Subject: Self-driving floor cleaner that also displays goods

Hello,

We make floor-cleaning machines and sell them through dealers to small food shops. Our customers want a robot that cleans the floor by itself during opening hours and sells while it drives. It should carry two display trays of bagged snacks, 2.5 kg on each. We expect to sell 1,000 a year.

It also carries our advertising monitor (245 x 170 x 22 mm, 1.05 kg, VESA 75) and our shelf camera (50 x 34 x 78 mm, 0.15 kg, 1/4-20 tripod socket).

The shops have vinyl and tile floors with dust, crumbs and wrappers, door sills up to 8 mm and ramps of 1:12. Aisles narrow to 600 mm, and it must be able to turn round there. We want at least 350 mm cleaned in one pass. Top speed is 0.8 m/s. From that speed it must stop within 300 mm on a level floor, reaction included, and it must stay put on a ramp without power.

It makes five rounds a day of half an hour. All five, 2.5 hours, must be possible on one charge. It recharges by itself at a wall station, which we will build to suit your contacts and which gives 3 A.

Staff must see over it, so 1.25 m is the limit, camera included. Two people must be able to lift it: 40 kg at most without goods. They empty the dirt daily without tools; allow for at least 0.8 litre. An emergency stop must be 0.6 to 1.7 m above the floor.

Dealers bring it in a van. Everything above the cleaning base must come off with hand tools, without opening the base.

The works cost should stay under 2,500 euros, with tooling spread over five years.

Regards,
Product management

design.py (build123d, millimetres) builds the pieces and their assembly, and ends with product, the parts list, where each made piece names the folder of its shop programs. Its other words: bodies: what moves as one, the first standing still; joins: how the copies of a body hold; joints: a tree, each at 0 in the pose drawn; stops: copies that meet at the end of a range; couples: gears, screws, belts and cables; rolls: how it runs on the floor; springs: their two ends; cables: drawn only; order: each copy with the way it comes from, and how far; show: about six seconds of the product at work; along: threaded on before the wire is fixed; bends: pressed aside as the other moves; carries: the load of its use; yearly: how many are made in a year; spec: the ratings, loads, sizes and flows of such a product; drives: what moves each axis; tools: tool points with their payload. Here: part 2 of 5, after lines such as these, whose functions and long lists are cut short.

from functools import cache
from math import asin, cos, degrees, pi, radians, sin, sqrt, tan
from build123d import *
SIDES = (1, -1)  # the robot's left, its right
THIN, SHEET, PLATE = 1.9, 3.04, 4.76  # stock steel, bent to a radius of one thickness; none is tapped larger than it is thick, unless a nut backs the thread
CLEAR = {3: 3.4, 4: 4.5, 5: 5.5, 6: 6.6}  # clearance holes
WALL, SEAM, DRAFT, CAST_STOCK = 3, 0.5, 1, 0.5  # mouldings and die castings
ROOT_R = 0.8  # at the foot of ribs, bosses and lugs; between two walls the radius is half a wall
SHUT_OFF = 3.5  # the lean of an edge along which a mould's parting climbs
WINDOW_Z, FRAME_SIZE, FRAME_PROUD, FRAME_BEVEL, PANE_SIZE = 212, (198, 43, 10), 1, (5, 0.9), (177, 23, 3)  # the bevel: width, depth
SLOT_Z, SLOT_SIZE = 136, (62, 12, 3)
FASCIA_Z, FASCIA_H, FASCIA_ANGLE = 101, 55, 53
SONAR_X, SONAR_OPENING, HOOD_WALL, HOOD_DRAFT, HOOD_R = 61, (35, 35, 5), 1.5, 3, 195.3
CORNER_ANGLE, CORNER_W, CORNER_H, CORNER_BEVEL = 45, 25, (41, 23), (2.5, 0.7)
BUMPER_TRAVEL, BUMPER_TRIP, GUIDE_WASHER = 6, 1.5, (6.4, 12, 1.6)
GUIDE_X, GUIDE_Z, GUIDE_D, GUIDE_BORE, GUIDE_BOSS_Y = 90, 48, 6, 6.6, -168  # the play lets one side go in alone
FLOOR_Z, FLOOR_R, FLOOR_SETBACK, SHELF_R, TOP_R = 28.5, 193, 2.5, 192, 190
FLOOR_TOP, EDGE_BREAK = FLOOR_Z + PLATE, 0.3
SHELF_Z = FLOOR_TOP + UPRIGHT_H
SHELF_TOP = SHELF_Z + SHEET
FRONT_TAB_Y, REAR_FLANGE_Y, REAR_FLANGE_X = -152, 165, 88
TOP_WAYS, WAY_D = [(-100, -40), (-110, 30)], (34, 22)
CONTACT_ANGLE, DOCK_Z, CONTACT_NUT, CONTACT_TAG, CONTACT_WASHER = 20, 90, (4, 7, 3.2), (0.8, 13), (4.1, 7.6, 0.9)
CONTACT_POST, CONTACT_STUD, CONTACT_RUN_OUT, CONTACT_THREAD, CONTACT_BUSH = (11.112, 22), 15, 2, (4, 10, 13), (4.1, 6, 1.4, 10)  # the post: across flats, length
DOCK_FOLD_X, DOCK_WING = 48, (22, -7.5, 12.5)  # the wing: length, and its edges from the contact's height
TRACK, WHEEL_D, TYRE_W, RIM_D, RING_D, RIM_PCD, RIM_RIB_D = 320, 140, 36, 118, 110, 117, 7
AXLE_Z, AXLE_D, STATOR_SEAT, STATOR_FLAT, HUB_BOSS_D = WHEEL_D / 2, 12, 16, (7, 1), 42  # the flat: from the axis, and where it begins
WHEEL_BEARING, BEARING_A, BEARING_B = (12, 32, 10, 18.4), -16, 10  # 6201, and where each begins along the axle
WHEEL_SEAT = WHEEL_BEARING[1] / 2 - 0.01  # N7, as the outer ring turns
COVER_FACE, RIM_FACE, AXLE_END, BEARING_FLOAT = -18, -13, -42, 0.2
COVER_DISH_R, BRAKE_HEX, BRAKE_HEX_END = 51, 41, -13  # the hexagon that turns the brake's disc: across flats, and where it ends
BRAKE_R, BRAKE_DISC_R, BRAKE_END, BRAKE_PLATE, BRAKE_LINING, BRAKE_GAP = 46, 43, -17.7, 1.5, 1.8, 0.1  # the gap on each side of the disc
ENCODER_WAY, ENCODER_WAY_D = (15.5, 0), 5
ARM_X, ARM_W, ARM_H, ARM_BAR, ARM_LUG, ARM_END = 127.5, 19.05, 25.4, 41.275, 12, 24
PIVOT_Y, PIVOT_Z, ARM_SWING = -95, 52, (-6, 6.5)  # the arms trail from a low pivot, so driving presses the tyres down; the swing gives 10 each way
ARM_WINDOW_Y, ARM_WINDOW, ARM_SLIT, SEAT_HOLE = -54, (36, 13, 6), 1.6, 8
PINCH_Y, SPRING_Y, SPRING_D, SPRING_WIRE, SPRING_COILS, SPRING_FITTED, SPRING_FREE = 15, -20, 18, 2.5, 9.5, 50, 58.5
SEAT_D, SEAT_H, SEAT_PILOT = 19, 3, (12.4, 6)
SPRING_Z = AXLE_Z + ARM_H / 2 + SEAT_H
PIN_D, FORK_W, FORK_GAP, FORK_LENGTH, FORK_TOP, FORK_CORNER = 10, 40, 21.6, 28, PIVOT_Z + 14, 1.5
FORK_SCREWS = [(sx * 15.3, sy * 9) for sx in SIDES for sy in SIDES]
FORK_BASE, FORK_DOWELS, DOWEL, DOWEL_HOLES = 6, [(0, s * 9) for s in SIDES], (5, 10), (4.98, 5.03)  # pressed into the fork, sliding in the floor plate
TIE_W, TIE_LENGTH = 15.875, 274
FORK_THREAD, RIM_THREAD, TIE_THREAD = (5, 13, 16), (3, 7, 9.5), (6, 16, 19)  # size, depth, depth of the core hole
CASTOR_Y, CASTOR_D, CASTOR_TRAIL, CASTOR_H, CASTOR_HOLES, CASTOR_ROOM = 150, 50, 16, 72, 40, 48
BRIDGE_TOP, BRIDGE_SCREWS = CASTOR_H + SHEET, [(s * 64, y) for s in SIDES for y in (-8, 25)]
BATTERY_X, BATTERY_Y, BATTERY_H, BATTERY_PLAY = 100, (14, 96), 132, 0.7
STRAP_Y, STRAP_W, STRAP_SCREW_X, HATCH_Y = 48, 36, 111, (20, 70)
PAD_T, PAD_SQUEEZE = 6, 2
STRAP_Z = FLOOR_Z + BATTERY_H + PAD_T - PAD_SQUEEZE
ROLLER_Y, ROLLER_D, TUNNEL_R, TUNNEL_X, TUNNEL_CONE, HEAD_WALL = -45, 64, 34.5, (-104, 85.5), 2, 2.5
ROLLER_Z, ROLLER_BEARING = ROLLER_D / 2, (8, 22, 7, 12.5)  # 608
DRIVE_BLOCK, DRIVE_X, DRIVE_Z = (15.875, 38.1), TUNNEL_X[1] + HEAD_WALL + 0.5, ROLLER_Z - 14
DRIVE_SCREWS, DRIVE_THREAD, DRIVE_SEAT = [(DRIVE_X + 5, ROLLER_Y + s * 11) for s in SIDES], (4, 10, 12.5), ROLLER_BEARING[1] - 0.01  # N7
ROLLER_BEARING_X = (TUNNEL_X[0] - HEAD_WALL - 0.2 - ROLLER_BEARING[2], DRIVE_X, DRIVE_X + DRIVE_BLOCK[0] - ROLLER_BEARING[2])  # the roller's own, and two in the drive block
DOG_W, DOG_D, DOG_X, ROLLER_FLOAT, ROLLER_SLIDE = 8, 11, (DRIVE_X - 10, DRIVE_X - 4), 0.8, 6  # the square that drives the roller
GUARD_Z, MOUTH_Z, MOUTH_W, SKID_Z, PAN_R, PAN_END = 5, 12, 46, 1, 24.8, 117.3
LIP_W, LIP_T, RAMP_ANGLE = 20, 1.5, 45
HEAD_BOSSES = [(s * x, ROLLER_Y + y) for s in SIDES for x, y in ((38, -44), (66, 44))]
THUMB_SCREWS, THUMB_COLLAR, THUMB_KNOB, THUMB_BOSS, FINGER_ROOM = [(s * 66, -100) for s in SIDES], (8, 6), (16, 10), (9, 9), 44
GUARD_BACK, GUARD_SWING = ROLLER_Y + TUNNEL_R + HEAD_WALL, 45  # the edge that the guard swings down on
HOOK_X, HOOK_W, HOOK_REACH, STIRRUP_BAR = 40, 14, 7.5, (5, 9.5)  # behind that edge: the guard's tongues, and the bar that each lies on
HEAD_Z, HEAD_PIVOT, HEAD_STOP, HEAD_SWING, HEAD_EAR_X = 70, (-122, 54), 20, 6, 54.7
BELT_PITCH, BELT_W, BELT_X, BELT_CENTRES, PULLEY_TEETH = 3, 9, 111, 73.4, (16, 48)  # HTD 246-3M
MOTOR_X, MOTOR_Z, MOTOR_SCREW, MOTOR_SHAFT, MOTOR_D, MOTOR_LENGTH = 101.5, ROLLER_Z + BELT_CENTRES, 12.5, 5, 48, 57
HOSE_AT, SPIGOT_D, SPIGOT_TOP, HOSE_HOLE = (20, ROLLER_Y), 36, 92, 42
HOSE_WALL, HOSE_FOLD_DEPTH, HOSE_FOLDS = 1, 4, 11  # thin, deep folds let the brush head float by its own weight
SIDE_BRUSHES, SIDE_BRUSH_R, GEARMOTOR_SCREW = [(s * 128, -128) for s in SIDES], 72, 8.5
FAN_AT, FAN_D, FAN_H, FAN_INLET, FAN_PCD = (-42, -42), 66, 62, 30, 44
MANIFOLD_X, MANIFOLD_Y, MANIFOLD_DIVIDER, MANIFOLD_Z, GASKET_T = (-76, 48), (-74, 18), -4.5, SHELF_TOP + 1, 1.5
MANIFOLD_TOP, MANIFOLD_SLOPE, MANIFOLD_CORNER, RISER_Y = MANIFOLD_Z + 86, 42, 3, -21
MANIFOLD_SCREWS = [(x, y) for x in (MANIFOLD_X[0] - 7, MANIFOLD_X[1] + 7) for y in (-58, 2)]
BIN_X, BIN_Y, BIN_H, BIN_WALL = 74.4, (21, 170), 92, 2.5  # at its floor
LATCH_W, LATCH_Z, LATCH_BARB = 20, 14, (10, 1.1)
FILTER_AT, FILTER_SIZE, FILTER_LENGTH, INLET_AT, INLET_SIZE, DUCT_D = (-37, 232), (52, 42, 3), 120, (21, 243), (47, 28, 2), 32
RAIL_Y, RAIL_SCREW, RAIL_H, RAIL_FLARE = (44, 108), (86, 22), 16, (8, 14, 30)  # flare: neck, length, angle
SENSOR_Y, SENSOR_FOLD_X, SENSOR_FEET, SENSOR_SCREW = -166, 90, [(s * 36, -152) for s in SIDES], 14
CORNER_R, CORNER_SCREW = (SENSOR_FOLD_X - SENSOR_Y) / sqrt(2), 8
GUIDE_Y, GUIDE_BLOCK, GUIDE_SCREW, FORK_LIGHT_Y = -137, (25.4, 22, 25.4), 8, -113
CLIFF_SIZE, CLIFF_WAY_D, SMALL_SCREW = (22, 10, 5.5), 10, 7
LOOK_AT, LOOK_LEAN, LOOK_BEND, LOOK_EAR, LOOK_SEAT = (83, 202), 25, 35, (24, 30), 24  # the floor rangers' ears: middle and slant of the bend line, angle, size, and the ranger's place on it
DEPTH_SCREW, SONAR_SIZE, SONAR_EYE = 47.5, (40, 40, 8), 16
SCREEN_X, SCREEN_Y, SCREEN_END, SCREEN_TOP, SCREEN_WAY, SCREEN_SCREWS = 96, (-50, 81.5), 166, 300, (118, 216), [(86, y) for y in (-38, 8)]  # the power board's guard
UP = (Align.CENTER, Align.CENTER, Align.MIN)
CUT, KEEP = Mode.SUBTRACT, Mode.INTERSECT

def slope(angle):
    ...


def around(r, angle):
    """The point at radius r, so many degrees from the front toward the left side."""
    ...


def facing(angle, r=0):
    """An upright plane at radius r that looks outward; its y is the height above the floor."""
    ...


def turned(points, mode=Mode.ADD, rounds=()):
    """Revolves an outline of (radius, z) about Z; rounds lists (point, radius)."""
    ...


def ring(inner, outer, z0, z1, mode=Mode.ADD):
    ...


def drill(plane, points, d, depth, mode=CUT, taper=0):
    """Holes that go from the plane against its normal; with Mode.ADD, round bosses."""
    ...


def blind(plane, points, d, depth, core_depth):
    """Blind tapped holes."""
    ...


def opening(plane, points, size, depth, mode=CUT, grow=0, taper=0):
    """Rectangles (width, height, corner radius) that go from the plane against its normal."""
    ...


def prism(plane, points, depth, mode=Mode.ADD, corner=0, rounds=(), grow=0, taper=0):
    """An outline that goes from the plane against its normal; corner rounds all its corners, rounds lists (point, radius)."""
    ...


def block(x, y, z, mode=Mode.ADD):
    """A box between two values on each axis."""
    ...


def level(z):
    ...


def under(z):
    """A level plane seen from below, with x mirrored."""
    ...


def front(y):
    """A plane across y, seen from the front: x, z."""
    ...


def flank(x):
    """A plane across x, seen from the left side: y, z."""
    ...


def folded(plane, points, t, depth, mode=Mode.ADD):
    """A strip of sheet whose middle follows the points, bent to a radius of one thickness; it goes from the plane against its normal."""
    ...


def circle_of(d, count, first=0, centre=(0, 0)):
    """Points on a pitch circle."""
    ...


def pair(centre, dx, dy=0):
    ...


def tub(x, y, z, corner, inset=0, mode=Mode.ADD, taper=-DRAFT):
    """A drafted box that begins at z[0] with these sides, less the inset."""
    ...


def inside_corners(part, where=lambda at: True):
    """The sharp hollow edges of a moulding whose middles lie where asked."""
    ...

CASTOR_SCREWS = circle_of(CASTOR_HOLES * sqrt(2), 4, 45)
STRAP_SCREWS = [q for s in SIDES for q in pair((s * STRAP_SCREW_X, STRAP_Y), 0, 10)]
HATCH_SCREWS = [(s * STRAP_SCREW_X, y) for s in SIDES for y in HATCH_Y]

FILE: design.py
def make_strap():
    with BuildPart() as p:
        x, low, high, foot = BATTERY_X + BATTERY_PLAY + THIN / 2, FLOOR_TOP + THIN / 2, STRAP_Z + THIN / 2, STRAP_SCREW_X + 6
        folded(front(STRAP_Y - STRAP_W / 2), [(-foot, low), (-x, low), (-x, high), (x, high), (x, low), (foot, low)], THIN, STRAP_W)
        ends = BATTERY_Y[0] - BATTERY_PLAY - THIN / 2, BATTERY_Y[1] + BATTERY_PLAY + THIN / 2
        folded(flank(30), [(ends[0], high - 18), (ends[0], high), (ends[1], high), (ends[1], high - 18)], THIN, 60)  # tongues over both long edges
        drill(level(FLOOR_TOP + THIN), STRAP_SCREWS, CLEAR[4], THIN)
    return p.part


def make_battery_hatch():
    """Carries the battery, which comes out downward once the skirt is off."""
    with BuildPart() as p:
        with BuildSketch(level(FLOOR_Z - SHEET)) as outline:
            with Locations((0, sum(BATTERY_Y) / 2 - 2)):
                Rectangle(2 * BATTERY_X + 6, BATTERY_Y[1] - BATTERY_Y[0] + 4)
            with Locations(*[(0, y) for y in HATCH_Y]):
                Rectangle(2 * STRAP_SCREW_X + 14, 13)
            fillet(outline.vertices(), 1.5)
        extrude(amount=SHEET)
        drill(level(FLOOR_Z), HATCH_SCREWS, CLEAR[4], SHEET)
    return p.part


def make_battery_pad():
    """Foam, squeezed by a third; it takes up the scatter of the pack's height."""
    with BuildPart() as p:
        opening(level(PAD_T), [(0, 0)], (2 * BATTERY_X - 20, STRAP_W, 3), PAD_T, Mode.ADD)
    return p.part


def make_rail():
    """Both ends flare, so that one piece serves both sides and catches a bin that is started 8 aside."""
    with BuildPart() as p:
        x, length, (neck, flare, angle) = BIN_X + 0.7 + THIN / 2, RAIL_Y[1] - RAIL_Y[0], RAIL_FLARE
        end, out = length / 2 + neck, x + flare * slope(angle)
        folded(front(-length / 2), [(x, RAIL_H), (x, THIN / 2), (RAIL_SCREW[0] + 7, THIN / 2)], THIN, length)
        folded(level(RAIL_H), [(out, -end - flare), (x, -end), (x, end), (out, end + flare)], THIN, RAIL_H - 6)
        drill(level(THIN), pair((RAIL_SCREW[0], 0), 0, RAIL_SCREW[1]), CLEAR[3], THIN)
    return p.part


def make_board_guard():
    """Shuts the power board off from the bin's bay and the doorway."""
    with BuildPart() as p:
        x, (y0, y1), foot = SCREEN_X, SCREEN_Y, SHELF_TOP + THIN / 2
        folded(level(SCREEN_TOP), [(x, y0), (x, y1), (SCREEN_END, y1)], THIN, SCREEN_TOP - SHELF_TOP - 5)
        folded(front(y0), [(x, foot + 12), (x, foot), (x - 17, foot)], THIN, 70)
        drill(level(SHELF_TOP + THIN), SCREEN_SCREWS, CLEAR[3], THIN)
        drill(front(y1 - THIN), [SCREEN_WAY], WAY_D[1], 2 * THIN)
    return p.part


DOCK_WING_R = DOCK_FOLD_X * sin(radians(CONTACT_ANGLE)) - SENSOR_Y * cos(radians(CONTACT_ANGLE))


def make_dock_bracket():
    """Carries the rear beacon receiver and, on its wings, the charge contacts; it is drawn as if on the front bridge."""
    with BuildPart() as p:
        x, y, foot, (wing, low, high) = DOCK_FOLD_X - SHEET / 2 * slope(CONTACT_ANGLE / 2), SENSOR_Y + SHEET / 2, BRIDGE_TOP + SHEET / 2, DOCK_WING
        dx, dy = around(wing, 90 + CONTACT_ANGLE)
        folded(flank(43), [(y + 20.5, foot), (y, foot), (y, DOCK_Z)], SHEET, 86)
        folded(level(DOCK_Z + high), [(-x - dx, y + dy), (-x, y), (x, y), (x + dx, y + dy)], SHEET, high - low)
        drill(level(BRIDGE_TOP + SHEET), SENSOR_FEET, CLEAR[3], SHEET)
        drill(front(SENSOR_Y), pair((0, DOCK_Z), SENSOR_SCREW), CLEAR[3], SHEET)
        drill(front(SENSOR_Y), [(0, DOCK_Z)], 9, SHEET)
        for s in SIDES:
            drill(facing(s * CONTACT_ANGLE, DOCK_WING_R + 0.1), [(0, DOCK_Z)], CONTACT_BUSH[1] + 0.2, SHEET + 0.2)
    return p.part


LOOK_Y = FRONT_TAB_Y + SHEET


def look_fold(s):
    """The middle of an ear's bend, in the sheet's middle: x runs along the bend line, y up the sheet, z forward."""
    return Plane((s * LOOK_AT[0], LOOK_Y + THIN / 2, LOOK_AT[1]), x_dir=(cos(radians(LOOK_LEAN)), 0, s * sin(radians(LOOK_LEAN))), z_dir=(0, -1, 0))


FLOOR_RANGERS = [look_fold(s).location * Rot(LOOK_BEND, 0, 0) * Pos(0, LOOK_SEAT, THIN / 2) for s in SIDES]


def make_ranger_bracket():
    """The depth camera's screws hold it behind the shelf's tab. Its ears aim the floor rangers through the window at the wheels' tracks, 370 ahead of the front castor."""
    with BuildPart() as p:
        fold, (wide, long), end, low, high = look_fold(1), LOOK_EAR, DEPTH_SCREW + 6.5, WINDOW_Z - 31, WINDOW_Z + 11
        root = [(at.X, at.Z) for at in (fold.from_local_coords(corner) for corner in ((-wide / 2, -14), (wide / 2, -14), (wide / 2, -4), (-wide / 2, -4)))]
        prism(front(LOOK_Y), [(0, low), (end + 16, low), *root, (end, root[-1][1]), (end, high), (0, high)], THIN, rounds=[((end, root[-1][1]), 3), ((end, high), 3), (root[1], 3)])
        ear = Plane(fold.from_local_coords((wide / 2, 0)), x_dir=fold.y_dir, z_dir=fold.x_dir)
        folded(ear, [(-6, 0), (0, 0), (long * cos(radians(LOOK_BEND)), long * sin(radians(LOOK_BEND)))], THIN, wide)
        fillet([e for e in p.edges().filter_by(Axis(FLOOR_RANGERS[0])) if e.center().Y < LOOK_Y - 10], 3)
        drill(Plane(FLOOR_RANGERS[0]).offset(0.1), pair((0, 0), SMALL_SCREW), CLEAR[3], THIN + 0.2)
        drill(Plane(FLOOR_RANGERS[0]).offset(0.1), [(0, 0)], 6, THIN + 0.2)
        mirror(about=Plane.YZ)
        drill(front(LOOK_Y), pair((0, WINDOW_Z), DEPTH_SCREW), CLEAR[4], THIN)
        drill(front(LOOK_Y), [(0, WINDOW_Z)], 14, THIN)
    return p.part


def make_sensor_bracket():
    with BuildPart() as p:
        y, wing, z0, z1 = SENSOR_Y + THIN / 2, 68 / sqrt(2), FASCIA_Z - 9, FASCIA_Z + 13
        x = SENSOR_FOLD_X - THIN / 2 * slope(22.5)
        folded(level(z1), [(-x - wing, y + wing), (-x, y), (x, y), (x + wing, y + wing)], THIN, z1 - z0)
        prism(front(SENSOR_Y), [(-50, BRIDGE_TOP + 8), (50, BRIDGE_TOP + 8), (x - 6, z0), (x - 6, z1), (24, SLOT_Z + 9), (-24, SLOT_Z + 9), (6 - x, z1), (6 - x, z0)], THIN)
        folded(flank(50), [(y + 20, BRIDGE_TOP + THIN / 2), (y, BRIDGE_TOP + THIN / 2), (y, BRIDGE_TOP + 10)], THIN, 100)
        drill(level(BRIDGE_TOP + THIN), SENSOR_FEET, CLEAR[3], THIN)
        for at in (*pair((0, FASCIA_Z), SONAR_X), (0, SLOT_Z)):
            drill(front(SENSOR_Y), pair(at, SENSOR_SCREW), CLEAR[3], THIN)
            drill(front(SENSOR_Y), [at], 9, THIN)
        for s in SIDES:
            drill(facing(s * CORNER_ANGLE, CORNER_R), pair((0, FASCIA_Z + 2), CORNER_SCREW), CLEAR[3], THIN + 0.1)
            drill(facing(s * CORNER_ANGLE, CORNER_R), [(0, FASCIA_Z + 2)], 7, THIN + 0.1)
    return p.part


def make_guide_block():
    with BuildPart() as p:
        Box(*GUIDE_BLOCK, align=UP)
        drill(front(-GUIDE_BLOCK[1] / 2), [(0, GUIDE_Z - FLOOR_TOP)], GUIDE_BORE, GUIDE_BLOCK[1])
        drill(level(GUIDE_BLOCK[2]), pair((0, 0), GUIDE_SCREW), CLEAR[4], GUIDE_BLOCK[2])
    return p.part


GUIDE_GAP = GUIDE_Y - GUIDE_BLOCK[1] / 2 - GUIDE_WASHER[2] - GUIDE_BOSS_Y  # the spring's room
GUIDE_CLIP = GUIDE_GAP + GUIDE_WASHER[2] + GUIDE_BLOCK[1]


GUIDE_GROOVE, GUIDE_RELIEF = (2.5, GUIDE_CLIP, GUIDE_CLIP + 0.8), (1.5, -1.6, 0)  # radius, from, to; for a DIN 6799 clip, and behind the M4 thread


def guide_pin_outline():
    r, stop, end = GUIDE_D / 2 - 0.02, GUIDE_GAP - BUMPER_TRAVEL, FORK_LIGHT_Y - BUMPER_TRIP - GUIDE_BOSS_Y
    return [(0, -6), (1.5, -6), (2, -5.5), (2, 0), (3.85, 0), (3.85, stop), (r, stop), (r, end - 0.5), (r - 0.5, end), (0, end)]


def make_guide_pin():
    """Its tail breaks the light barrier early in the bumper's stroke, which its shoulder ends on a steel washer."""
    with BuildPart() as p:
        turned(guide_pin_outline())
        for r, *ends in (GUIDE_GROOVE, GUIDE_RELIEF):
            ring(r, GUIDE_D, *ends, CUT)
    return p.part


# ---------------------------------------------------------------- Drive modules

ARM_PIVOT = (PIVOT_Y, PIVOT_Z - AXLE_Z)


def make_arm():
    with BuildPart() as p:
        block((-ARM_W / 2, ARM_W / 2), (PIVOT_Y - ARM_LUG, ARM_END), (ARM_H / 2 - ARM_BAR, ARM_H / 2))
        block((-ARM_W, ARM_W), (PIVOT_Y + ARM_LUG, ARM_END), (-ARM_BAR, -ARM_H / 2), CUT)  # the step that leaves the pivot's lug
        drill(flank(ARM_W / 2), [(0, 0), ARM_PIVOT], AXLE_D, ARM_W)
        chamfer(p.faces().sort_by(Axis.X)[-1].edges().filter_by(GeomType.CIRCLE), 0.3)
        opening(flank(ARM_W / 2), [(ARM_WINDOW_Y, 0)], ARM_WINDOW, ARM_W)
        block((-ARM_W, ARM_W), (0, ARM_END), (-ARM_SLIT / 2, ARM_SLIT / 2), CUT)  # slit of the axle clamp
        drill(level(ARM_H / 2), [(0, PINCH_Y)], CLEAR[5], ARM_H / 2)
        drill(level(0), [(0, PINCH_Y)], 5, ARM_H / 2)
        drill(level(ARM_H / 2), [(0, 0)], 5, ARM_H / 2)
        drill(level(ARM_H / 2), [(0, SPRING_Y)], SEAT_HOLE, ARM_H)
        blind(level(ARM_H / 2), [(0, PIVOT_Y)], *TIE_THREAD)
    return p.part


def make_tie_bar():
    """Joins the arms over their pivots: both wheels rise and fall together, so the tower can't lean on the springs."""
    with BuildPart() as p:
        Box(TIE_LENGTH, TIE_W, TIE_W, align=UP)
        drill(level(TIE_W), pair((0, 0), ARM_X), CLEAR[6], TIE_W)
    return p.part


def fork_section():
    x, gap = FORK_W / 2, FORK_GAP / 2
    return [(-x, FLOOR_TOP), (x, FLOOR_TOP), (x, FORK_TOP), (gap, FORK_TOP), (gap, FLOOR_TOP + FORK_BASE), (-gap, FLOOR_TOP + FORK_BASE), (-gap, FORK_TOP), (-x, FORK_TOP)]


def make_fork():
    with BuildPart() as p:
        prism(front(-FORK_LENGTH / 2), fork_section(), FORK_LENGTH, corner=FORK_CORNER)
        drill(flank(FORK_W / 2), [(0, PIVOT_Z)], PIN_D, FORK_W)
        chamfer([e for e in p.edges().filter_by(GeomType.CIRCLE) if abs(e.radius - PIN_D / 2) < 0.01 and abs(e.center().X) > FORK_GAP / 2 + 1], 0.5)
        drill(under(FLOOR_TOP), FORK_DOWELS, DOWEL_HOLES[0], FORK_BASE)
        blind(under(FLOOR_TOP), FORK_SCREWS, *FORK_THREAD)
    return p.part


PIN_GROOVE = (4, -FORK_W - 1.5, -FORK_W - 0.4)  # radius, from, to; for a DIN 6799 clip


def pivot_pin_outline():
    r, end = PIN_D / 2 - 0.02, -FORK_W - 4.5
    return [(0, end), (r - 0.8, end), (r, end + 0.8), (r, 0), (6.2, 0), (6.2, 2.5), (5.7, 3), (0, 3)]


def make_pivot_pin():
    with BuildPart() as p:
        turned(pivot_pin_outline())
        ring(PIN_GROOVE[0], PIN_D, *PIN_GROOVE[1:], CUT)
    return p.part


def spring_seat_outline():
    r, top = SEAT_PILOT[0] / 2, SEAT_H + SEAT_PILOT[1]
    return [(0, -10), (3.5, -10), (4.04, -9.5), (4.04, 0), (SEAT_D / 2, 0), (SEAT_D / 2, SEAT_H), (r, SEAT_H), (r, top - 3), (r - 1.2, top), (0, top)]


def make_spring_seat():
    with BuildPart() as p:
        turned(spring_seat_outline())
    return p.part


POST_LENGTH = SHELF_Z - SPRING_Z - SPRING_FITTED


SPRING_POST_THREAD = (5, 16, 19)  # size, depth, depth of the core hole


def spring_post_outline():
    r, tip = SEAT_PILOT[0] / 2, -POST_LENGTH - SEAT_PILOT[1]
    return [(0, tip), (r - 1.2, tip), (r, tip + 3), (r, -POST_LENGTH), (SEAT_D / 2, -POST_LENGTH), (SEAT_D / 2, 0), (0, 0)]


def make_spring_post():
    with BuildPart() as p:
        turned(spring_post_outline())
        blind(level(0), [(0, 0)], *SPRING_POST_THREAD)
    return p.part


def make_coil(outer, wire, length):
    with BuildPart() as p:
        ring(outer / 2 - wire, outer / 2, 0, length)
    return p.part


def make_wheel_spring():
    return make_coil(SPRING_D, SPRING_WIRE, SPRING_FITTED)


BUMPER_SPRING = (10.4, 0.8, 25)  # outside, wire, free length


def make_bumper_spring():
    return make_coil(*BUMPER_SPRING[:2], GUIDE_GAP)


def axle_outline():
    """The bearings' inner rings stand still and slide on (g6). The inboard one is held between collar and sleeve and locates the wheel; the outboard one floats."""
    r, seat, collar, end = AXLE_D / 2 - 0.006, STATOR_SEAT / 2 + 0.015, BEARING_A + WHEEL_BEARING[2], BEARING_B + WHEEL_BEARING[2]
    shoulder = BEARING_B - BEARING_FLOAT
    return [(0, AXLE_END), (r - 0.6, AXLE_END), (r, AXLE_END + 0.6), (r, collar), (9, collar), (9, 1), (seat, 1), (seat, shoulder - 0.5), (seat - 0.5, shoulder), (r, shoulder), (r, end - 0.5), (r - 0.5, end), (0, end)]


AXLE_FLAT, AXLE_BORE, AXLE_BORE_END = (5, AXLE_END + 17), 7, 1
AXLE_SLOT, AXLE_SLOT_Z = (13.2, 6.6), -4  # the lead's cores sweep out through it one by one; it runs right through the collar
AXLE_SLEEVE = (AXLE_D, 16, 7)  # set with retaining compound; it stops the motor against the arm, and is the seal's track


def make_axle():
    with BuildPart() as p:
        turned(axle_outline())
        turned([(0, AXLE_END), (AXLE_BORE / 2, AXLE_END), (AXLE_BORE / 2, AXLE_BORE_END), (0, AXLE_BORE_END + 0.3 * AXLE_BORE)], CUT)  # the bore, with its drill point
        block((AXLE_FLAT[0], 10), (-10, 10), (AXLE_END, AXLE_FLAT[1]), CUT)
        block((STATOR_FLAT[0], 10), (-10, 10), (STATOR_FLAT[1], BEARING_END), CUT)
        with BuildSketch(flank(10)):
            with Locations((0, AXLE_SLOT_Z)):
                SlotOverall(*AXLE_SLOT, rotation=90)
        extrude(amount=-10, mode=CUT)
    return p.part


RIM_SCREWS = circle_of(RIM_PCD, 6)
RIM_STEP, RIM_WEB, BEARING_END = RING_D / 2 - 1.3, TYRE_W / 2 - 3, BEARING_B + WHEEL_BEARING[2]


def rim_drum(grow, mode):
    """The drum with its six ribs, which take the screws and key the tyre."""
    drill(under(RIM_FACE), [(0, 0)], RIM_D + 2 * grow, TYRE_W / 2 - RIM_FACE, mode, DRAFT)
    drill(under(RIM_FACE), RIM_SCREWS, RIM_RIB_D + 2 * grow, TYRE_W / 2 - RIM_FACE, mode, DRAFT)


def rim_room(seats=0):
    """The room for magnets and bearing; seats is what the casting has on the turned faces."""
    boss, seat, drum = HUB_BOSS_D / 2 - 1, WHEEL_SEAT, RING_D / 2
    web = [(RIM_STEP, BEARING_B), (RIM_STEP - 0.4, RIM_WEB), (boss + 0.4, RIM_WEB), (boss, BEARING_B)]
    if seats:
        outer = [(drum - seats / 2, RIM_FACE - seats), (drum - 1.5 * seats, BEARING_B - seats), (RIM_STEP + 0.04, BEARING_B - seats)]
        inner = [(seat - seats / 2, BEARING_B), (seat - 1.5 * seats, BEARING_END - seats), (seat - 3.4, BEARING_END - seats), (seat - 3.5, BEARING_END + 1)]
    else:
        outer = [(drum + 0.5, RIM_FACE), (drum, RIM_FACE + 0.5), (drum, BEARING_B)]
        inner = [(seat + 0.5, BEARING_B), (seat, BEARING_B + 0.5), (seat, BEARING_END), (seat - 3.45, BEARING_END), (seat - 3.5, BEARING_END + 1)]
    outline = [(0, outer[0][1]), *outer, *web[bool(seats):], *inner, (0, BEARING_END + 1)]
    turned(outline, CUT, [(corner, 1) for corner in web[1:3]])


def make_rim(stock=0):
    """With stock, the die casting."""
    with BuildPart() as p:
        rim_drum(0, Mode.ADD)
        turned([(0, TYRE_W / 2), (HUB_BOSS_D / 2 + 1, TYRE_W / 2), (HUB_BOSS_D / 2 - 2, BEARING_END + 3.5), (0, BEARING_END + 3.5)])
        if stock:
            extrude(p.faces().sort_by(Axis.Z)[0], amount=stock)
        rim_room(stock)
        if not stock:
            blind(under(RIM_FACE), RIM_SCREWS, *RIM_THREAD)
    return p.part


SEAL = (AXLE_SLEEVE[1], 28, 5)
SEAL_Z = BEARING_A - 0.5 - SEAL[2]
COVER_R, COVER_WEB, SPIGOT_R, SPIGOT_Z = RIM_PCD / 2 + 3.5, SEAL_Z + 3, RING_D / 2 - 0.02, RIM_FACE + 2.5


def cover_bore():
    """Seats of the bearing and the seal, from the inner side."""
    seat, inner = WHEEL_SEAT, BEARING_A + WHEEL_BEARING[2]
    return [(seat + 0.5, inner), (seat, inner - 0.5), (seat, BEARING_A), (SEAL[1] / 2, BEARING_A), (SEAL[1] / 2, SEAL_Z + 0.5)]


def make_wheel_cover(stock=0):
    """It is dished round the brake, whose disc slides on the hexagon of its boss. With stock, the die casting."""
    with BuildPart() as p:
        boss, seat, inner = BRAKE_HEX / 2 - 0.8, WHEEL_SEAT, BEARING_A + WHEEL_BEARING[2]
        outside = [(SEAL[1] / 2 + 0.5, SEAL_Z), (COVER_DISH_R, SEAL_Z), (COVER_DISH_R + 3, COVER_FACE), (COVER_R - 0.2, COVER_FACE), (COVER_R, RIM_FACE)]
        web = [(SPIGOT_R - 3, SPIGOT_Z), (SPIGOT_R - 3.3, COVER_WEB + 2.5), (COVER_DISH_R - 1.4, COVER_WEB), (boss, COVER_WEB), (boss - 0.4, inner)]
        if stock:
            spigot = [(COVER_R, RIM_FACE + stock), (SPIGOT_R + stock, RIM_FACE + stock), (SPIGOT_R + stock / 2, SPIGOT_Z)]
            bore = [(seat - stock / 2, inner), (seat - 1.5 * stock, BEARING_A + stock), (SEAL[1] / 2 - stock / 2, BEARING_A + stock), (SEAL[1] / 2 - stock, SEAL_Z + 0.5 + stock)]
        else:
            spigot, bore = [(SPIGOT_R, RIM_FACE), (SPIGOT_R, SPIGOT_Z - 0.5), (SPIGOT_R - 0.5, SPIGOT_Z)], cover_bore()
        turned(outside + spigot + web + bore, rounds=[(corner, 1) for corner in outside[1:3] + web[1:3]])
        with BuildPart():
            with BuildSketch(level(COVER_WEB)):
                RegularPolygon(BRAKE_HEX / 2, 6, major_radius=False)
            extrude(amount=BRAKE_HEX_END - COVER_WEB, taper=DRAFT)
            chamfer(faces().sort_by(Axis.Z)[-1].edges(), 0.5)
            ring(0, boss - 2, COVER_WEB, BRAKE_HEX_END, CUT)
        fillet([e for e in p.edges().filter_by(GeomType.LINE) if abs(e.center().Z - COVER_WEB) < 0.01], 0.5)
        if not stock:
            drill(level(RIM_FACE), RIM_SCREWS, CLEAR[3], RIM_FACE - COVER_FACE)
    return p.part


def make_tyre():
    with BuildPart() as p:
        ring(0, WHEEL_D / 2, -TYRE_W / 2, TYRE_W / 2)
        fillet(p.edges().filter_by(GeomType.CIRCLE), 5)
        rim_drum(0.1, CUT)
        drill(level(RIM_FACE), [(0, 0)], 2 * COVER_R + 0.6, TYRE_W / 2 + RIM_FACE)
    return p.part


BRAKE_SCREWS, BRAKE_DISC_Z = circle_of(45, 3, 60), BRAKE_END + BRAKE_PLATE + BRAKE_GAP


def make_stator():
    """24 wound teeth on a carrier, whose flat takes the torque. A Hall sensor sits in every fourth slot of three: 60 degrees x 14 pole pairs is 120 electrical."""
    with BuildPart() as p:
        turned([(STATOR_SEAT / 2, 1), (27, 1), (27, -5), (50, -5), (50, 9), (27, 9), (27, 5), (12, 5), (12, 9.5), (STATOR_SEAT / 2, 9.5)])
        block((STATOR_FLAT[0] + 0.02, 9), (-4, 4), (STATOR_FLAT[1], 9.5))
        with Locations((0, 0, 2)):
            with PolarLocations(49, 24, 7.5):
                Box(4, 2.5, 14, mode=CUT)
            with PolarLocations(39, 24):
                Box(14, 7, 22)
            with PolarLocations(48.2, 3, 97.5, 180):
                Box(2.6, 2.6, 4)
        drill(level(5), BRAKE_SCREWS, CLEAR[3], 4)
        drill(level(5), [ENCODER_WAY], ENCODER_WAY_D, 4)  # the encoder's lead comes through to the back of its board
    return p.part


def make_magnet_ring():
    with BuildPart() as p:
        ring(50.6, RING_D / 2 - 0.03, BEARING_B - 16, BEARING_B)
        with Locations((0, 0, BEARING_B - 8)):
            with PolarLocations(50.6, 28):
                Box(3.6, 1.2, 16, mode=CUT)  # gaps between the poles
    return p.part

def make_brake_field():
    """Coil, springs, armature and end plate, drawn released; without current the springs clamp the disc between armature and plate. Its maker sets the gap, and the lead's cores pass its notch."""
    with BuildPart() as p:
        bore = BRAKE_HEX / sqrt(3) + 1
        turned([(18, 1), (26.9, 1), (26.9, -5.2), (31.5, -5.2), (31.5, -9.5), (BRAKE_R, -9.5), (BRAKE_R, BRAKE_END), (bore, BRAKE_END), (bore, BRAKE_HEX_END + 1), (21, BRAKE_HEX_END + 1), (21, -5.2), (18, -5.2)])
        ring(0, BRAKE_DISC_R + 0.5, BRAKE_DISC_Z - BRAKE_GAP, BRAKE_DISC_Z + BRAKE_LINING + BRAKE_GAP, CUT)
        block((15, 27), (-4, 4), (-5.2, 1), CUT)
        drill(level(1), BRAKE_SCREWS, 3, 6)
    return p.part


def make_brake_lining():
    """The brake's disc, lined on both faces. It floats on the cover's hexagon, so the wheel's end play never loads it."""
    with BuildPart() as p:
        with BuildSketch(level(BRAKE_DISC_Z)):
            Circle(BRAKE_DISC_R)
            RegularPolygon(BRAKE_HEX / 2 + 0.05, 6, major_radius=False, mode=CUT)
        extrude(amount=BRAKE_LINING)
    return p.part


def make_encoder_ring():
    """It sits over the end of the rim's bearing boss."""
    with BuildPart() as p:
        boss, z = HUB_BOSS_D / 2 - 0.8, BEARING_B
        turned([(WHEEL_SEAT + 0.6, z - 2), (boss + 1.8, z - 2), (boss + 1.8, z + 1.5), (boss, z + 1.5), (boss, z), (WHEEL_SEAT + 0.6, z)])
    return p.part


def make_encoder_board():
    with BuildPart() as p:
        ring(12.05, 19.3, 5, 6.4)
        block((15, 19), (-2, 2), (6.4, 7.6))  # read head; it counts steps, and needs no clocking
    return p.part


def make_castor_plate():
    with BuildPart() as p:
        opening(level(CASTOR_H), [(0, 0)], (52, 52, 5), 2.5, Mode.ADD)
        ring(0, 19, CASTOR_H - 8, CASTOR_H - 2.5)
        drill(level(CASTOR_H), CASTOR_SCREWS, CLEAR[5], 2.5)
    return p.part


def make_castor_fork():
    with BuildPart() as p:
        crown, hub = CASTOR_H - 8, (CASTOR_TRAIL, CASTOR_D / 2)
        ring(0, 19, crown - 5, crown)
        prism(flank(11), [(-14, crown - 4), (14, crown - 4), (hub[0] + 10, hub[1] - 8), (hub[0] - 8, hub[1] - 8)], 22, rounds=[((hub[0] + 10, hub[1] - 8), 6), ((hub[0] - 8, hub[1] - 8), 6)])
        block((-8.5, 8.5), (-30, 50), (0, crown - 5), CUT)
        drill(flank(13), [hub], 6, 26, Mode.ADD)
    return p.part


def make_castor_wheel():
    with BuildPart() as p:
        ring(3.05, CASTOR_D / 2, -8, 8)
        fillet(p.edges().filter_by(GeomType.CIRCLE).group_by(SortBy.RADIUS)[-1], 4)
    return p.part


# ---------------------------------------------------------------- Brush head and air path

ROLLER_AXIS = Plane((0, ROLLER_Y, ROLLER_Z), x_dir=(0, 0, 1), z_dir=(1, 0, 0))


@cache
def tunnel(outside, shut=True):
    """The drum round the roller with a pocket for its idle bearing, or the room in it. Only the guard shuts the pocket's end."""
    (x0, x1), seat, neck = TUNNEL_X, ROLLER_BEARING[1] / 2, DOG_D / 2 + 0.5
    near, far = ROLLER_BEARING_X[0] + ROLLER_BEARING[2] + ROLLER_FLOAT, ROLLER_BEARING_X[0] - ROLLER_FLOAT
    with BuildPart() as p:
        if outside:
            r, end = TUNNEL_R + HEAD_WALL, seat + HEAD_WALL
            corners = [(end, x0 - HEAD_WALL), (r, x0 - HEAD_WALL + TUNNEL_CONE), (r, x1 + HEAD_WALL - TUNNEL_CONE)]
            turned([(0, far - 2.4), (end, far - 2.2), *corners, (neck, x1 + HEAD_WALL), (0, x1 + HEAD_WALL)], rounds=zip(corners, (HEAD_WALL / 2, 1.5 * HEAD_WALL, 1.5 * HEAD_WALL)))
        else:
            pocket = [(9, far - 4), (9, far), (seat, far)] if shut else [(seat, far - 4)]
            corners = [(TUNNEL_R, x0 + TUNNEL_CONE), (TUNNEL_R, x1 - TUNNEL_CONE)]
            turned([(0, far - 4), *pocket, (seat, near), (9, near), (9, x0), *corners, (neck, x1), (neck, x1 + 4), (0, x1 + 4)], rounds=[(c, HEAD_WALL / 2) for c in corners])
    return ROLLER_AXIS * p.part


def head_ears(z, screws):
    """Lugs from the drum to each screw."""
    for x, y in screws:
        opening(level(z), [(x, (3 * y + ROLLER_Y) / 4)], (14, abs(y - ROLLER_Y) / 2 + 12, 6), HEAD_WALL, Mode.ADD)


STIRRUP_Z = ROLLER_Z - HEAD_WALL - 0.1  # the top of the bars


@cache
def stirrups():
    """Two cheeks and a bar behind the drum, for each of the guard's tongues."""
    (near, far), low = (GUARD_BACK + v for v in STIRRUP_BAR), STIRRUP_Z - HEAD_WALL
    cheeks = [at for s in SIDES for at in pair((s * HOOK_X, (GUARD_BACK - 2 + far) / 2), (HOOK_W + HEAD_WALL) / 2 + 0.3)]
    with BuildPart() as p:
        for depth in (HEAD_WALL, STIRRUP_Z - ROLLER_Z - 6):
            opening(level(STIRRUP_Z), cheeks, (HEAD_WALL, far - GUARD_BACK + 2, 0.8), depth, Mode.ADD, taper=DRAFT)
        for s in SIDES:
            block((s * HOOK_X - HOOK_W / 2 - 1.5, s * HOOK_X + HOOK_W / 2 + 1.5), (near, far - 0.5), (low, STIRRUP_Z))
        prism(flank(100), [(GUARD_BACK - 3, ROLLER_Z), (GUARD_BACK + 0.8, ROLLER_Z), (near, STIRRUP_Z), (near + 0.1, low), (GUARD_BACK - 3, low)], 200, CUT)  # room for the guard's swing
    return p.part


def make_brush_housing():
    with BuildPart() as p:
        add(tunnel(True))
        block((-130, 130), (-100, 10), (-10, ROLLER_Z), CUT)
        head_ears(ROLLER_Z + HEAD_WALL, HEAD_BOSSES + THUMB_SCREWS)
        drill(level(ROLLER_Z + THUMB_BOSS[1]), THUMB_SCREWS, THUMB_BOSS[0], THUMB_BOSS[1] - 1, Mode.ADD, -DRAFT)
        opening(level(ROLLER_Z + THUMB_BOSS[1] - 1), [(x, (3 * y + ROLLER_Y) / 4) for x, y in THUMB_SCREWS], (1.7, 24, 0.8), THUMB_BOSS[1] - 2, Mode.ADD, taper=-0.6)  # rib
        drill(level(HEAD_Z), HEAD_BOSSES, 8, HEAD_Z - ROLLER_Z - 1, Mode.ADD, -DRAFT)
        for x, y in HEAD_BOSSES:
            opening(level(HEAD_Z - 8), [(x, (2 * y + ROLLER_Y) / 3)], (1.7, abs(y - ROLLER_Y) * 2 / 3, 0.8), HEAD_Z - ROLLER_Z - 9, Mode.ADD, taper=-0.6)  # rib
        drill(level(SPIGOT_TOP), [HOSE_AT], SPIGOT_D - 0.5, SPIGOT_TOP - ROLLER_Z - 10, Mode.ADD, -0.6)
        fillet(inside_corners(p.part), ROOT_R)
        add(stirrups())
        add(tunnel(False, shut=False), mode=CUT)
        drill(level(SPIGOT_TOP), [HOSE_AT], DUCT_D - 1, SPIGOT_TOP - ROLLER_Z, taper=-0.6)
        drill(level(HEAD_Z), HEAD_BOSSES, 2.9, 14, taper=0.6)
        drill(under(ROLLER_Z), HEAD_BOSSES, 4.7, HEAD_Z - ROLLER_Z - 14, taper=0.6)
        drill(under(ROLLER_Z), THUMB_SCREWS, 5, THUMB_BOSS[1] - 2)
    return p.part


MOUTH_X = (TUNNEL_X[0] + TUNNEL_CONE + HEAD_WALL / 2, TUNNEL_X[1] - TUNNEL_CONE - HEAD_WALL / 2)


def land(angle, distance, along):
    """y and z on a flat that slopes up by angle behind the roller, at that distance from its axis."""
    a = radians(angle)
    return ROLLER_Y + distance * sin(a) + along * cos(a), ROLLER_Z - distance * cos(a) + along * sin(a)


@cache
def belt_pan(wall):
    """The room round drive block, pulley and belt, or with a wall the pan that shuts them off from the floor."""
    with BuildPart() as p:
        r, start, end = PAN_R + wall, TUNNEL_X[1] + HEAD_WALL - 1.2 * wall, PAN_END + wall
        drill(flank(end + 1), [(ROLLER_Y, ROLLER_Z)], 2 * r, end - start + 2, Mode.ADD)
        prism(front(ROLLER_Y - r - 1), [(start, ROLLER_Z), (end + 0.5, ROLLER_Z), (end, ROLLER_Z - r - 1), (start + 0.5, ROLLER_Z - r - 1)], 2 * r + 2, KEEP)
        rims = p.edges().filter_by(GeomType.LINE, reverse=True).sort_by(Axis.X)
        fillet(rims[-1] if wall else rims, HEAD_WALL / 2 + wall)
    return p.part


def ramp_seat(mode):
    """The flat inside the guard's rear wall that the pick-up lip is bonded to."""
    y, z = land(RAMP_ANGLE, TUNNEL_R, LIP_W / 2)
    prism(flank(MOUTH_X[1]), [land(RAMP_ANGLE, TUNNEL_R, -3), (y, z), (y + 0.2, z + 5), land(RAMP_ANGLE, TUNNEL_R - 4, -3)], MOUTH_X[1] - MOUTH_X[0], mode, rounds=[((y, z), HEAD_WALL / 2)])


def make_brush_guard():
    """Its mouth is open, 12 high, at the front and lets litter in; two skids carry the head once the bristles have given 1 mm. It hooks in at the rear and is screwed at the front."""
    with BuildPart() as p:
        outer, (x0, x1) = TUNNEL_R + HEAD_WALL, MOUTH_X
        add([tunnel(True), belt_pan(2)])
        block((-130, 130), (-100, 10), (ROLLER_Z, 100), CUT)
        fillet(inside_corners(p.part), HEAD_WALL / 2)
        prism(flank(x1), [land(RAMP_ANGLE, outer, -3), land(RAMP_ANGLE, outer, 11.5), (GUARD_BACK - 0.2, ROLLER_Z - 2), (ROLLER_Y, ROLLER_Z - 2)], x1 - x0)  # flat for the lip
        block((-130, 130), (-100, 10), (-10, GUARD_Z), CUT)
        head_ears(ROLLER_Z, THUMB_SCREWS)
        opening(level(ROLLER_Z), pair((0, GUARD_BACK), HOOK_X), (HOOK_W, 2 * HOOK_REACH, 2), HEAD_WALL, Mode.ADD)  # tongues
        fillet(inside_corners(p.part, lambda at: abs(at.Z - ROLLER_Z + HEAD_WALL) < 0.1), ROOT_R)
        add([tunnel(False), belt_pan(0)], mode=CUT)
        ramp_seat(CUT)
        block(MOUTH_X, (ROLLER_Y, ROLLER_Y + MOUTH_W / 2), (0, MOUTH_Z), CUT)
        prism(front(-100), [(x0, 0), (x1, 0), (x1 - 0.3, MOUTH_Z), (x0 + 0.3, MOUTH_Z)], ROLLER_Y + 100, CUT)
        for x in (TUNNEL_X[0] + 0.3, TUNNEL_X[1] - 0.3):
            for z, size in ((GUARD_Z, (2, 40)), (SKID_Z, (1.8, 26))):
                with BuildSketch(level(z)):
                    with Locations((x, ROLLER_Y)):
                        Rectangle(*size)
            loft()
        drill(level(ROLLER_Z), THUMB_SCREWS, CLEAR[4], HEAD_WALL)
    return p.part


def make_brush_lip():
    """The ramp behind the roller, which rides on the floor."""
    with BuildPart() as p:
        opening(level(LIP_T), [(0, 0)], (MOUTH_X[1] - MOUTH_X[0] - 0.8, LIP_W, 1), LIP_T, Mode.ADD)
    return p.part


def make_drive_block():
    """Carries the pulley's shaft in two bearings, each pressed flush with a face, so that belt and pulley stay when the roller comes out."""
    with BuildPart() as p:
        t, w = DRIVE_BLOCK
        block((DRIVE_X, DRIVE_X + t), (ROLLER_Y - w / 2, ROLLER_Y + w / 2), (DRIVE_Z, HEAD_Z))
        drill(flank(DRIVE_X + t), [(ROLLER_Y, ROLLER_Z)], DRIVE_SEAT, t)
        chamfer(p.edges().filter_by(GeomType.CIRCLE).sort_by(Axis.X)[-1], 0.3)
        blind(level(HEAD_Z), DRIVE_SCREWS, *DRIVE_THREAD)
    return p.part


def make_head_frame():
    with BuildPart() as p:
        top, middle, (py, pz), x = HEAD_Z + THIN, HEAD_Z + THIN / 2, HEAD_PIVOT, HEAD_EAR_X + THIN / 2
        prism(level(top), [(-76, -80), (94, -80), (94, -16), (76, 5), (-76, 5)], THIN, corner=4)
        block((-48, 48), (-108, -78), (HEAD_Z, top))
        folded(front(-108), [(-x, pz), (-x, middle), (x, middle), (x, pz)], THIN, 24)
        for face in (HEAD_EAR_X + THIN, -HEAD_EAR_X):
            nose = [(py - HEAD_STOP - 10, pz + 10), (py - HEAD_STOP - 10, pz - 10)]
            prism(flank(face), [*nose, (-98, pz - 10), (-84, pz), (-84, pz + 10)], THIN, rounds=[(c, 6) for c in nose])
        folded(front(ROLLER_Y - 22), [(90, middle), (MOTOR_X + THIN / 2, middle), (MOTOR_X + THIN / 2, MOTOR_Z + 18)], THIN, 44)
        drill(level(top), [HOSE_AT], SPIGOT_D + 10, THIN)
        drill(level(top), HEAD_BOSSES, 3.9, THIN)
        drill(level(top), DRIVE_SCREWS, CLEAR[4], THIN)
        drill(flank(60), [HEAD_PIVOT], 8, 120)
        opening(flank(60), [(py - HEAD_STOP, pz)], (7, 6 + 2 * HEAD_STOP * sin(radians(HEAD_SWING)), 3), 120)
        opening(flank(MOTOR_X + THIN), [(ROLLER_Y, MOTOR_Z + 10)], (13.4, 36.4, 6.6), THIN)  # the motor drops in with its pulley on
        opening(flank(MOTOR_X + THIN), pair((ROLLER_Y, MOTOR_Z), MOTOR_SCREW), (CLEAR[3], 6.4, 1.6), THIN)  # slots tension the belt
    return p.part


ROLLER_END, ROLLER_SEAT = BELT_X + BELT_W / 2 + 1, ROLLER_BEARING[0] / 2 - 0.005  # g6
PULLEY_SPACER, PULLEY_HUB = (8.1, 12, 1.5), (13, 6)  # the motor pulley's hub takes its set screw, clear of the belt
PULLEY_HUB_Z = BELT_W / 2 + 1.3 + PULLEY_HUB[1] / 2


def roller_shaft_outline():
    r, collar, tip = ROLLER_SEAT, DOG_D / 2, DOG_X[0]
    return [(0, ROLLER_END), (r - 0.5, ROLLER_END), (r, ROLLER_END - 0.5), (r, DRIVE_X), (collar, DRIVE_X), (collar, tip + 1.5), (collar - 1.5, tip), (0, tip)]


def make_roller_shaft():
    """The pulley's shaft, whose square end drives the roller."""
    with BuildPart() as p:
        turned(roller_shaft_outline())
        with BuildSketch(level(DOG_X[0])):
            Circle(DOG_D)
            Rectangle(DOG_W, DOG_W, mode=CUT)
        extrude(amount=DOG_X[1] - DOG_X[0], mode=CUT)
    return p.part


def make_roller():
    """A core with two rows of bristles and two rubber flaps, each wound a quarter turn, a square socket and a steel stub for its idle bearing. With the guard off it slides off the square and drops out."""
    with BuildPart() as p:
        x0, x1, socket = TUNNEL_X[0] + TUNNEL_CONE + ROLLER_SLIDE + 0.5, TUNNEL_X[1] - TUNNEL_CONE - 1, DOG_X[1] - 0.5
        with BuildSketch(level(x0), mode=Mode.PRIVATE) as section:
            Circle(ROLLER_D / 2)
            with BuildSketch(mode=KEEP):
                Circle(15)
                Rectangle(ROLLER_D + 2, 4)
                Rectangle(2, ROLLER_D + 2)
        add(Solid.extrude_linear_with_rotation(section.sketch.face(), (0, 0, x0), (0, 0, x1 - x0), 90))
        r, tip, shoulder = ROLLER_BEARING[0] / 2 + 0.003, ROLLER_BEARING_X[0] - 0.3, ROLLER_BEARING_X[0] + ROLLER_BEARING[2]  # k5
        turned([(0, tip), (r - 0.3, tip), (r, tip + 0.3), (r, shoulder), (DOG_D / 2, shoulder), (DOG_D / 2, x0), (0, x0)])
        ring(0, 11, x1, socket)
        with BuildSketch(level(socket)):
            Rectangle(DOG_W + 0.08, DOG_W + 0.08)
        extrude(amount=-ROLLER_SLIDE, mode=CUT)
    return p.part


def pulley_r(teeth):
    return teeth * BELT_PITCH / 2 / pi - 0.38


def make_pulley(teeth, bore, set_screw, flanged=False):
    with BuildPart() as p:
        half = BELT_W / 2 + 0.5
        ring(bore / 2, pulley_r(teeth), -half, half)
        drill(level(half), circle_of(2 * pulley_r(teeth) - 0.6, teeth), 1.8, 2 * half)
        if flanged:
            for s in SIDES:
                ring(bore / 2, pulley_r(teeth) + 2, s * half, s * (half + 0.8))
            ring(bore / 2, PULLEY_HUB[0] / 2, half, PULLEY_HUB_Z + PULLEY_HUB[1] / 2)
        drill(flank(pulley_r(teeth)), [(0, PULLEY_HUB_Z * flanged)], set_screw, pulley_r(teeth))
    return p.part


def make_belt():
    with BuildPart() as p:
        small, large = (pulley_r(n) for n in PULLEY_TEETH)
        for grow, mode in ((1.3, Mode.ADD), (0.02, CUT)):
            lean = asin((large - small) / BELT_CENTRES)
            with BuildSketch(level(-BELT_W / 2)):
                Circle(large + grow)
                with Locations((BELT_CENTRES, 0)):
                    Circle(small + grow)
                (a, b), (c, d) = (((r + grow) * sin(lean), (r + grow) * cos(lean)) for r in (large, small))
                Polygon((a, -b), (BELT_CENTRES + c, -d), (BELT_CENTRES + c, d), (a, b), align=None)
            extrude(amount=BELT_W, mode=mode)
    return p.part


def make_roller_motor():
    """A brushless motor with an outer rotor on a 35 x 20 stator; its driver is in the closed case, limits the current and needs only two leads."""
    with BuildPart() as p:
        r, end = MOTOR_D / 2, -MOTOR_LENGTH
        turned([(2.55, 2), (6.5, 2), (6.5, 0), (r, 0), (r, end), (0, end), (0, -20), (2.55, -20)], rounds=[((r, 0), 1.5), ((r, end), 2)])
        drill(level(0), pair((0, 0), 0, MOTOR_SCREW), 3, 6)
    return p.part


def make_roller_motor_shaft():
    with BuildPart() as p:
        ring(0, MOTOR_SHAFT / 2, -19.9, BELT_X + PULLEY_HUB_Z + PULLEY_HUB[1] / 2 - MOTOR_X)
    return p.part


def make_gearmotor():
    with BuildPart() as p:
        turned([(3.05, -2.5), (3.5, -2.5), (3.5, 0), (12.5, 0), (12.5, 21), (12.2, 21), (12.2, 52), (0, 52), (0, 8), (3.05, 8)], rounds=[((12.2, 52), 1.5)])
        drill(under(0), pair((0, 0), GEARMOTOR_SCREW), 3, 6)
    return p.part


BRUSH_HUB = (13, 26)  # heights of its faces
BRUSH_SEAT = BRUSH_HUB[0] + 3


def make_gearmotor_shaft():
    with BuildPart() as p:
        ring(0, 3, BRUSH_SEAT, FLOOR_TOP + 7.9)
        block((2.5, 4), (-4, 4), (BRUSH_SEAT, BRUSH_HUB[1] + 0.2), CUT)
        drill(under(BRUSH_SEAT), [(0, 0)], 3, 8)
    return p.part


def make_side_brush():
    """Three tufts that slope down from the hub and lie on the floor."""
    with BuildPart() as p:
        with BuildPart(mode=Mode.PRIVATE) as tuft:
            prism(front(-10), [(8, BRUSH_HUB[0] + 1), (46, 0), (SIDE_BRUSH_R, 0), (SIDE_BRUSH_R, 2), (47, 2.8), (8, BRUSH_HUB[0] + 6)], 20)
            prism(level(30), [(0, -2), (SIDE_BRUSH_R - 0.6, -7), (SIDE_BRUSH_R - 0.6, 7), (0, 2)], 30, KEEP)
        with PolarLocations(0, 3):
            add(tuft.part)
        ring(0, 12, *BRUSH_HUB)
        with BuildPart(mode=CUT):
            ring(0, 3.03, BRUSH_SEAT, BRUSH_HUB[1])
            block((2.53, 4), (-4, 4), BRUSH_HUB, CUT)
        drill(level(BRUSH_SEAT), [(0, 0)], CLEAR[3], 10)
    return p.part


def make_felt_washer():
    with BuildPart() as p:
        ring(3.1, 5.5, 0, FLOOR_Z - BRUSH_HUB[1])
    return p.part


def make_fan():
    """Scroll, outlet slots and motor can; the inlet is on top."""
    with BuildPart() as p:
        r = FAN_D / 2
        turned([(FAN_INLET / 2, 0), (r, 0), (r, -30), (21, -34), (21, -FAN_H), (0, -FAN_H), (0, -34), (2.6, -34), (2.6, -26), (r - 3, -26), (r - 3, -7), (FAN_INLET / 2, -7)])
        with Locations((0, 0, -17)):
            with PolarLocations(r, 8):
                Box(10, 14, 10, mode=CUT)
        drill(level(0), circle_of(FAN_PCD, 3, 90), 3, 6)
    return p.part


def make_impeller():
    with BuildPart() as p:
        ring(0, 27, -24, -22)
        ring(0, 2.5, -33.9, -16)
        with Locations((0, 0, -22)):
            with PolarLocations(18, 9):
                Box(19, 1.2, 13, rotation=(0, 0, 40), align=UP)
    return p.part


def make_exhaust_foam():
    with BuildPart() as p:
        ring(FAN_D / 2 - 1, FAN_D / 2 + 6, -30, -2)
    return p.part


def make_hose():
    """A cuff that is stretched over the spigot, corrugations, and a collar whose neck is squeezed into the shelf."""
    with BuildPart() as p:
        r, start = SPIGOT_D / 2, SPIGOT_TOP + 3
        pitch = (SHELF_Z - 4 - start) / HOSE_FOLDS
        wave = [(DUCT_D / 2 + HOSE_WALL + HOSE_FOLD_DEPTH * (k % 2), start + k * pitch / 2) for k in range(2 * HOSE_FOLDS + 1)]
        outside = [(r + 2, SPIGOT_TOP - 14), (r + 2, SPIGOT_TOP + 1), *wave, (HOSE_HOLE / 2 + 0.5, SHELF_Z - 1), (HOSE_HOLE / 2 + 0.5, SHELF_TOP), (r + 5, SHELF_TOP), (r + 5, SHELF_TOP + 2)]
        inside = [(DUCT_D / 2, SHELF_TOP + 2), *((x - HOSE_WALL, z) for x, z in wave[::-1]), (r - 1, SPIGOT_TOP + 0.5), (r - 0.9, SPIGOT_TOP - 14)]
        turned(outside + inside)
    return p.part


def air_ports(y, depth):
    opening(front(y), [FILTER_AT], FILTER_SIZE, depth)
    opening(front(y), [INLET_AT], INLET_SIZE, depth)


def manifold_slope(inset):
    """The sloping roof, which turns the air from the hose toward the bin."""
    y, z = MANIFOLD_Y[0] + inset * sqrt(2), MANIFOLD_TOP - MANIFOLD_SLOPE
    prism(flank(100), [(y - 20, z - 20), (y + 60, z + 60), (y - 20, z + 60)], 200, CUT)


@cache
def manifold_rooms():
    """The clean room over the fan, the riser over the hose, and a blind pocket under the duct."""
    clean, dirty = (MANIFOLD_X[0], MANIFOLD_DIVIDER + 1.6), (MANIFOLD_DIVIDER - 1.6, MANIFOLD_X[1])
    roof, duct = MANIFOLD_TOP - BIN_WALL, INLET_AT[1] - INLET_SIZE[1] / 2 - BIN_WALL
    with BuildPart() as p:
        for x, y, top in ((clean, MANIFOLD_Y, roof), (dirty, (MANIFOLD_Y[0], RISER_Y + BIN_WALL), roof), (dirty, (RISER_Y - 0.7, MANIFOLD_Y[1]), duct)):
            tub(x, y, (MANIFOLD_Z, top), MANIFOLD_CORNER + BIN_WALL, BIN_WALL, taper=DRAFT)
        manifold_slope(BIN_WALL)
        fillet({e for f in p.faces() if f.normal_at().Z > 0.5 for e in f.edges()}, BIN_WALL / 2)
    return p.part


def manifold_ports(mode):
    """The filter's port, and the duct that carries the dirt over the pocket without a ledge."""
    opening(front(MANIFOLD_Y[1] - 8), [FILTER_AT], FILTER_SIZE, 20, mode)
    opening(front(RISER_Y - 4), [INLET_AT], INLET_SIZE, MANIFOLD_Y[1] - RISER_Y + 16, mode, -0.45, -0.6)


def make_manifold():
    with BuildPart() as p:
        tub(MANIFOLD_X, MANIFOLD_Y, (MANIFOLD_Z, MANIFOLD_TOP), MANIFOLD_CORNER, taper=DRAFT)
        manifold_slope(0)
        fillet({e for f in p.faces() if f.normal_at().Z > 0.5 for e in f.edges()}, BIN_WALL / 2)
        opening(level(MANIFOLD_Z + WALL), [(x - 3 * x / abs(x), y) for x, y in MANIFOLD_SCREWS], (18, 12, 5), WALL, Mode.ADD)  # lugs
        fillet(inside_corners(p.part), BIN_WALL / 2)
        drill(level(MANIFOLD_Z), MANIFOLD_SCREWS, 8, MANIFOLD_Z - SHELF_TOP, Mode.ADD)  # their feet set the gasket's squeeze
        add(manifold_rooms(), mode=CUT)
        manifold_ports(CUT)
        drill(level(MANIFOLD_Z + WALL), MANIFOLD_SCREWS, CLEAR[3], WALL + 1)
    return p.part


def make_manifold_gasket():
    """Foam, squeezed by a third."""
    with BuildPart() as p:
        top, (x0, x1), (y0, y1) = level(SHELF_TOP + GASKET_T), MANIFOLD_X, MANIFOLD_Y
        opening(top, [((x0 + x1) / 2, (y0 + y1) / 2)], (x1 - x0 + 2, y1 - y0 + 2, MANIFOLD_CORNER + 1), GASKET_T, Mode.ADD)
        drill(top, [HOSE_AT], SPIGOT_D + 10.5, GASKET_T)
        drill(top, [FAN_AT], FAN_PCD + 10, GASKET_T)
    return p.part


SEAL_T = 4.5


def make_bin_seal():
    """Soft foam, half as thick again as the gap between manifold and bin; it pushes with about 15 N."""
    with BuildPart() as p:
        opening(level(SEAL_T), [(-12, FILTER_AT[1] - MANIFOLD_Z)], (124, 60, 4), SEAL_T, Mode.ADD)
        opening(level(SEAL_T), [(FILTER_AT[0], FILTER_AT[1] - MANIFOLD_Z)], FILTER_SIZE, SEAL_T, grow=3.5)
        opening(level(SEAL_T), [(INLET_AT[0], INLET_AT[1] - MANIFOLD_Z)], INLET_SIZE, SEAL_T)
    return p.part


BIN_TOP = SHELF_TOP + BIN_H
BIN_FLARE = BIN_H * slope(DRAFT)
LATCH_X, LATCH_Y = BIN_X + BIN_FLARE, sum(BIN_Y) / 2


def at_latches(points, width, mode=Mode.ADD):
    """An outline of (out from the bin's rim, up from its top), on both sides."""
    for s in SIDES:
        prism(front(LATCH_Y - width / 2), [(s * (LATCH_X + u), BIN_TOP + v) for u, v in points], width, mode)


def barbs(points):
    """That outline between the sides of the bin's barbs, which narrow toward their catch."""
    high, low = (LATCH_BARB[0] / 2 + s * LATCH_Z / 2 * slope(SHUT_OFF) for s in SIDES)
    with BuildPart() as p:
        at_latches(points, LATCH_W)
        prism(flank(100), [(LATCH_Y - high, BIN_TOP), (LATCH_Y - low, BIN_TOP - LATCH_Z), (LATCH_Y + low, BIN_TOP - LATCH_Z), (LATCH_Y + high, BIN_TOP)], 200, KEEP)
    return p.part


LATCH_BACK = [(4.3, -LATCH_Z - 9), (0.4, -LATCH_Z - 4.6), (0.2, 0)]
LATCH_EYE = [(0, -LATCH_Z - 0.1), (4, -LATCH_Z - 0.1), (4, -1), (0, -1)]


def make_bin():
    with BuildPart() as p:
        tub((-BIN_X, BIN_X), BIN_Y, (SHELF_TOP, BIN_TOP), 6)
        fillet(p.edges().group_by(Axis.Z)[0], 3)
        y = BIN_Y[1] + BIN_FLARE
        prism(flank(35), [(y - 1, BIN_TOP), (y + 13, BIN_TOP), (y + 12.7, BIN_TOP - 9), (y + 10.7, BIN_TOP - 9), (y + 10.4, BIN_TOP - BIN_WALL), (y - 1, BIN_TOP - BIN_WALL)], 70)  # grip
        fillet(inside_corners(p.part, lambda at: abs(at.X) < 1), BIN_WALL / 2)
        add(barbs([(-1, 0), (0, 0), (LATCH_BARB[1], 0.6 - LATCH_Z), (LATCH_BARB[1], -LATCH_Z), (-1, -LATCH_Z)]))
        tub((-BIN_X, BIN_X), BIN_Y, (SHELF_TOP + BIN_WALL, BIN_TOP), 6, BIN_WALL, CUT)
        fillet(p.edges().filter_by_position(Axis.Z, SHELF_TOP + BIN_WALL - 0.01, SHELF_TOP + BIN_WALL + 0.01), 1)
        air_ports(BIN_Y[0] - 4, 10)
    return p.part
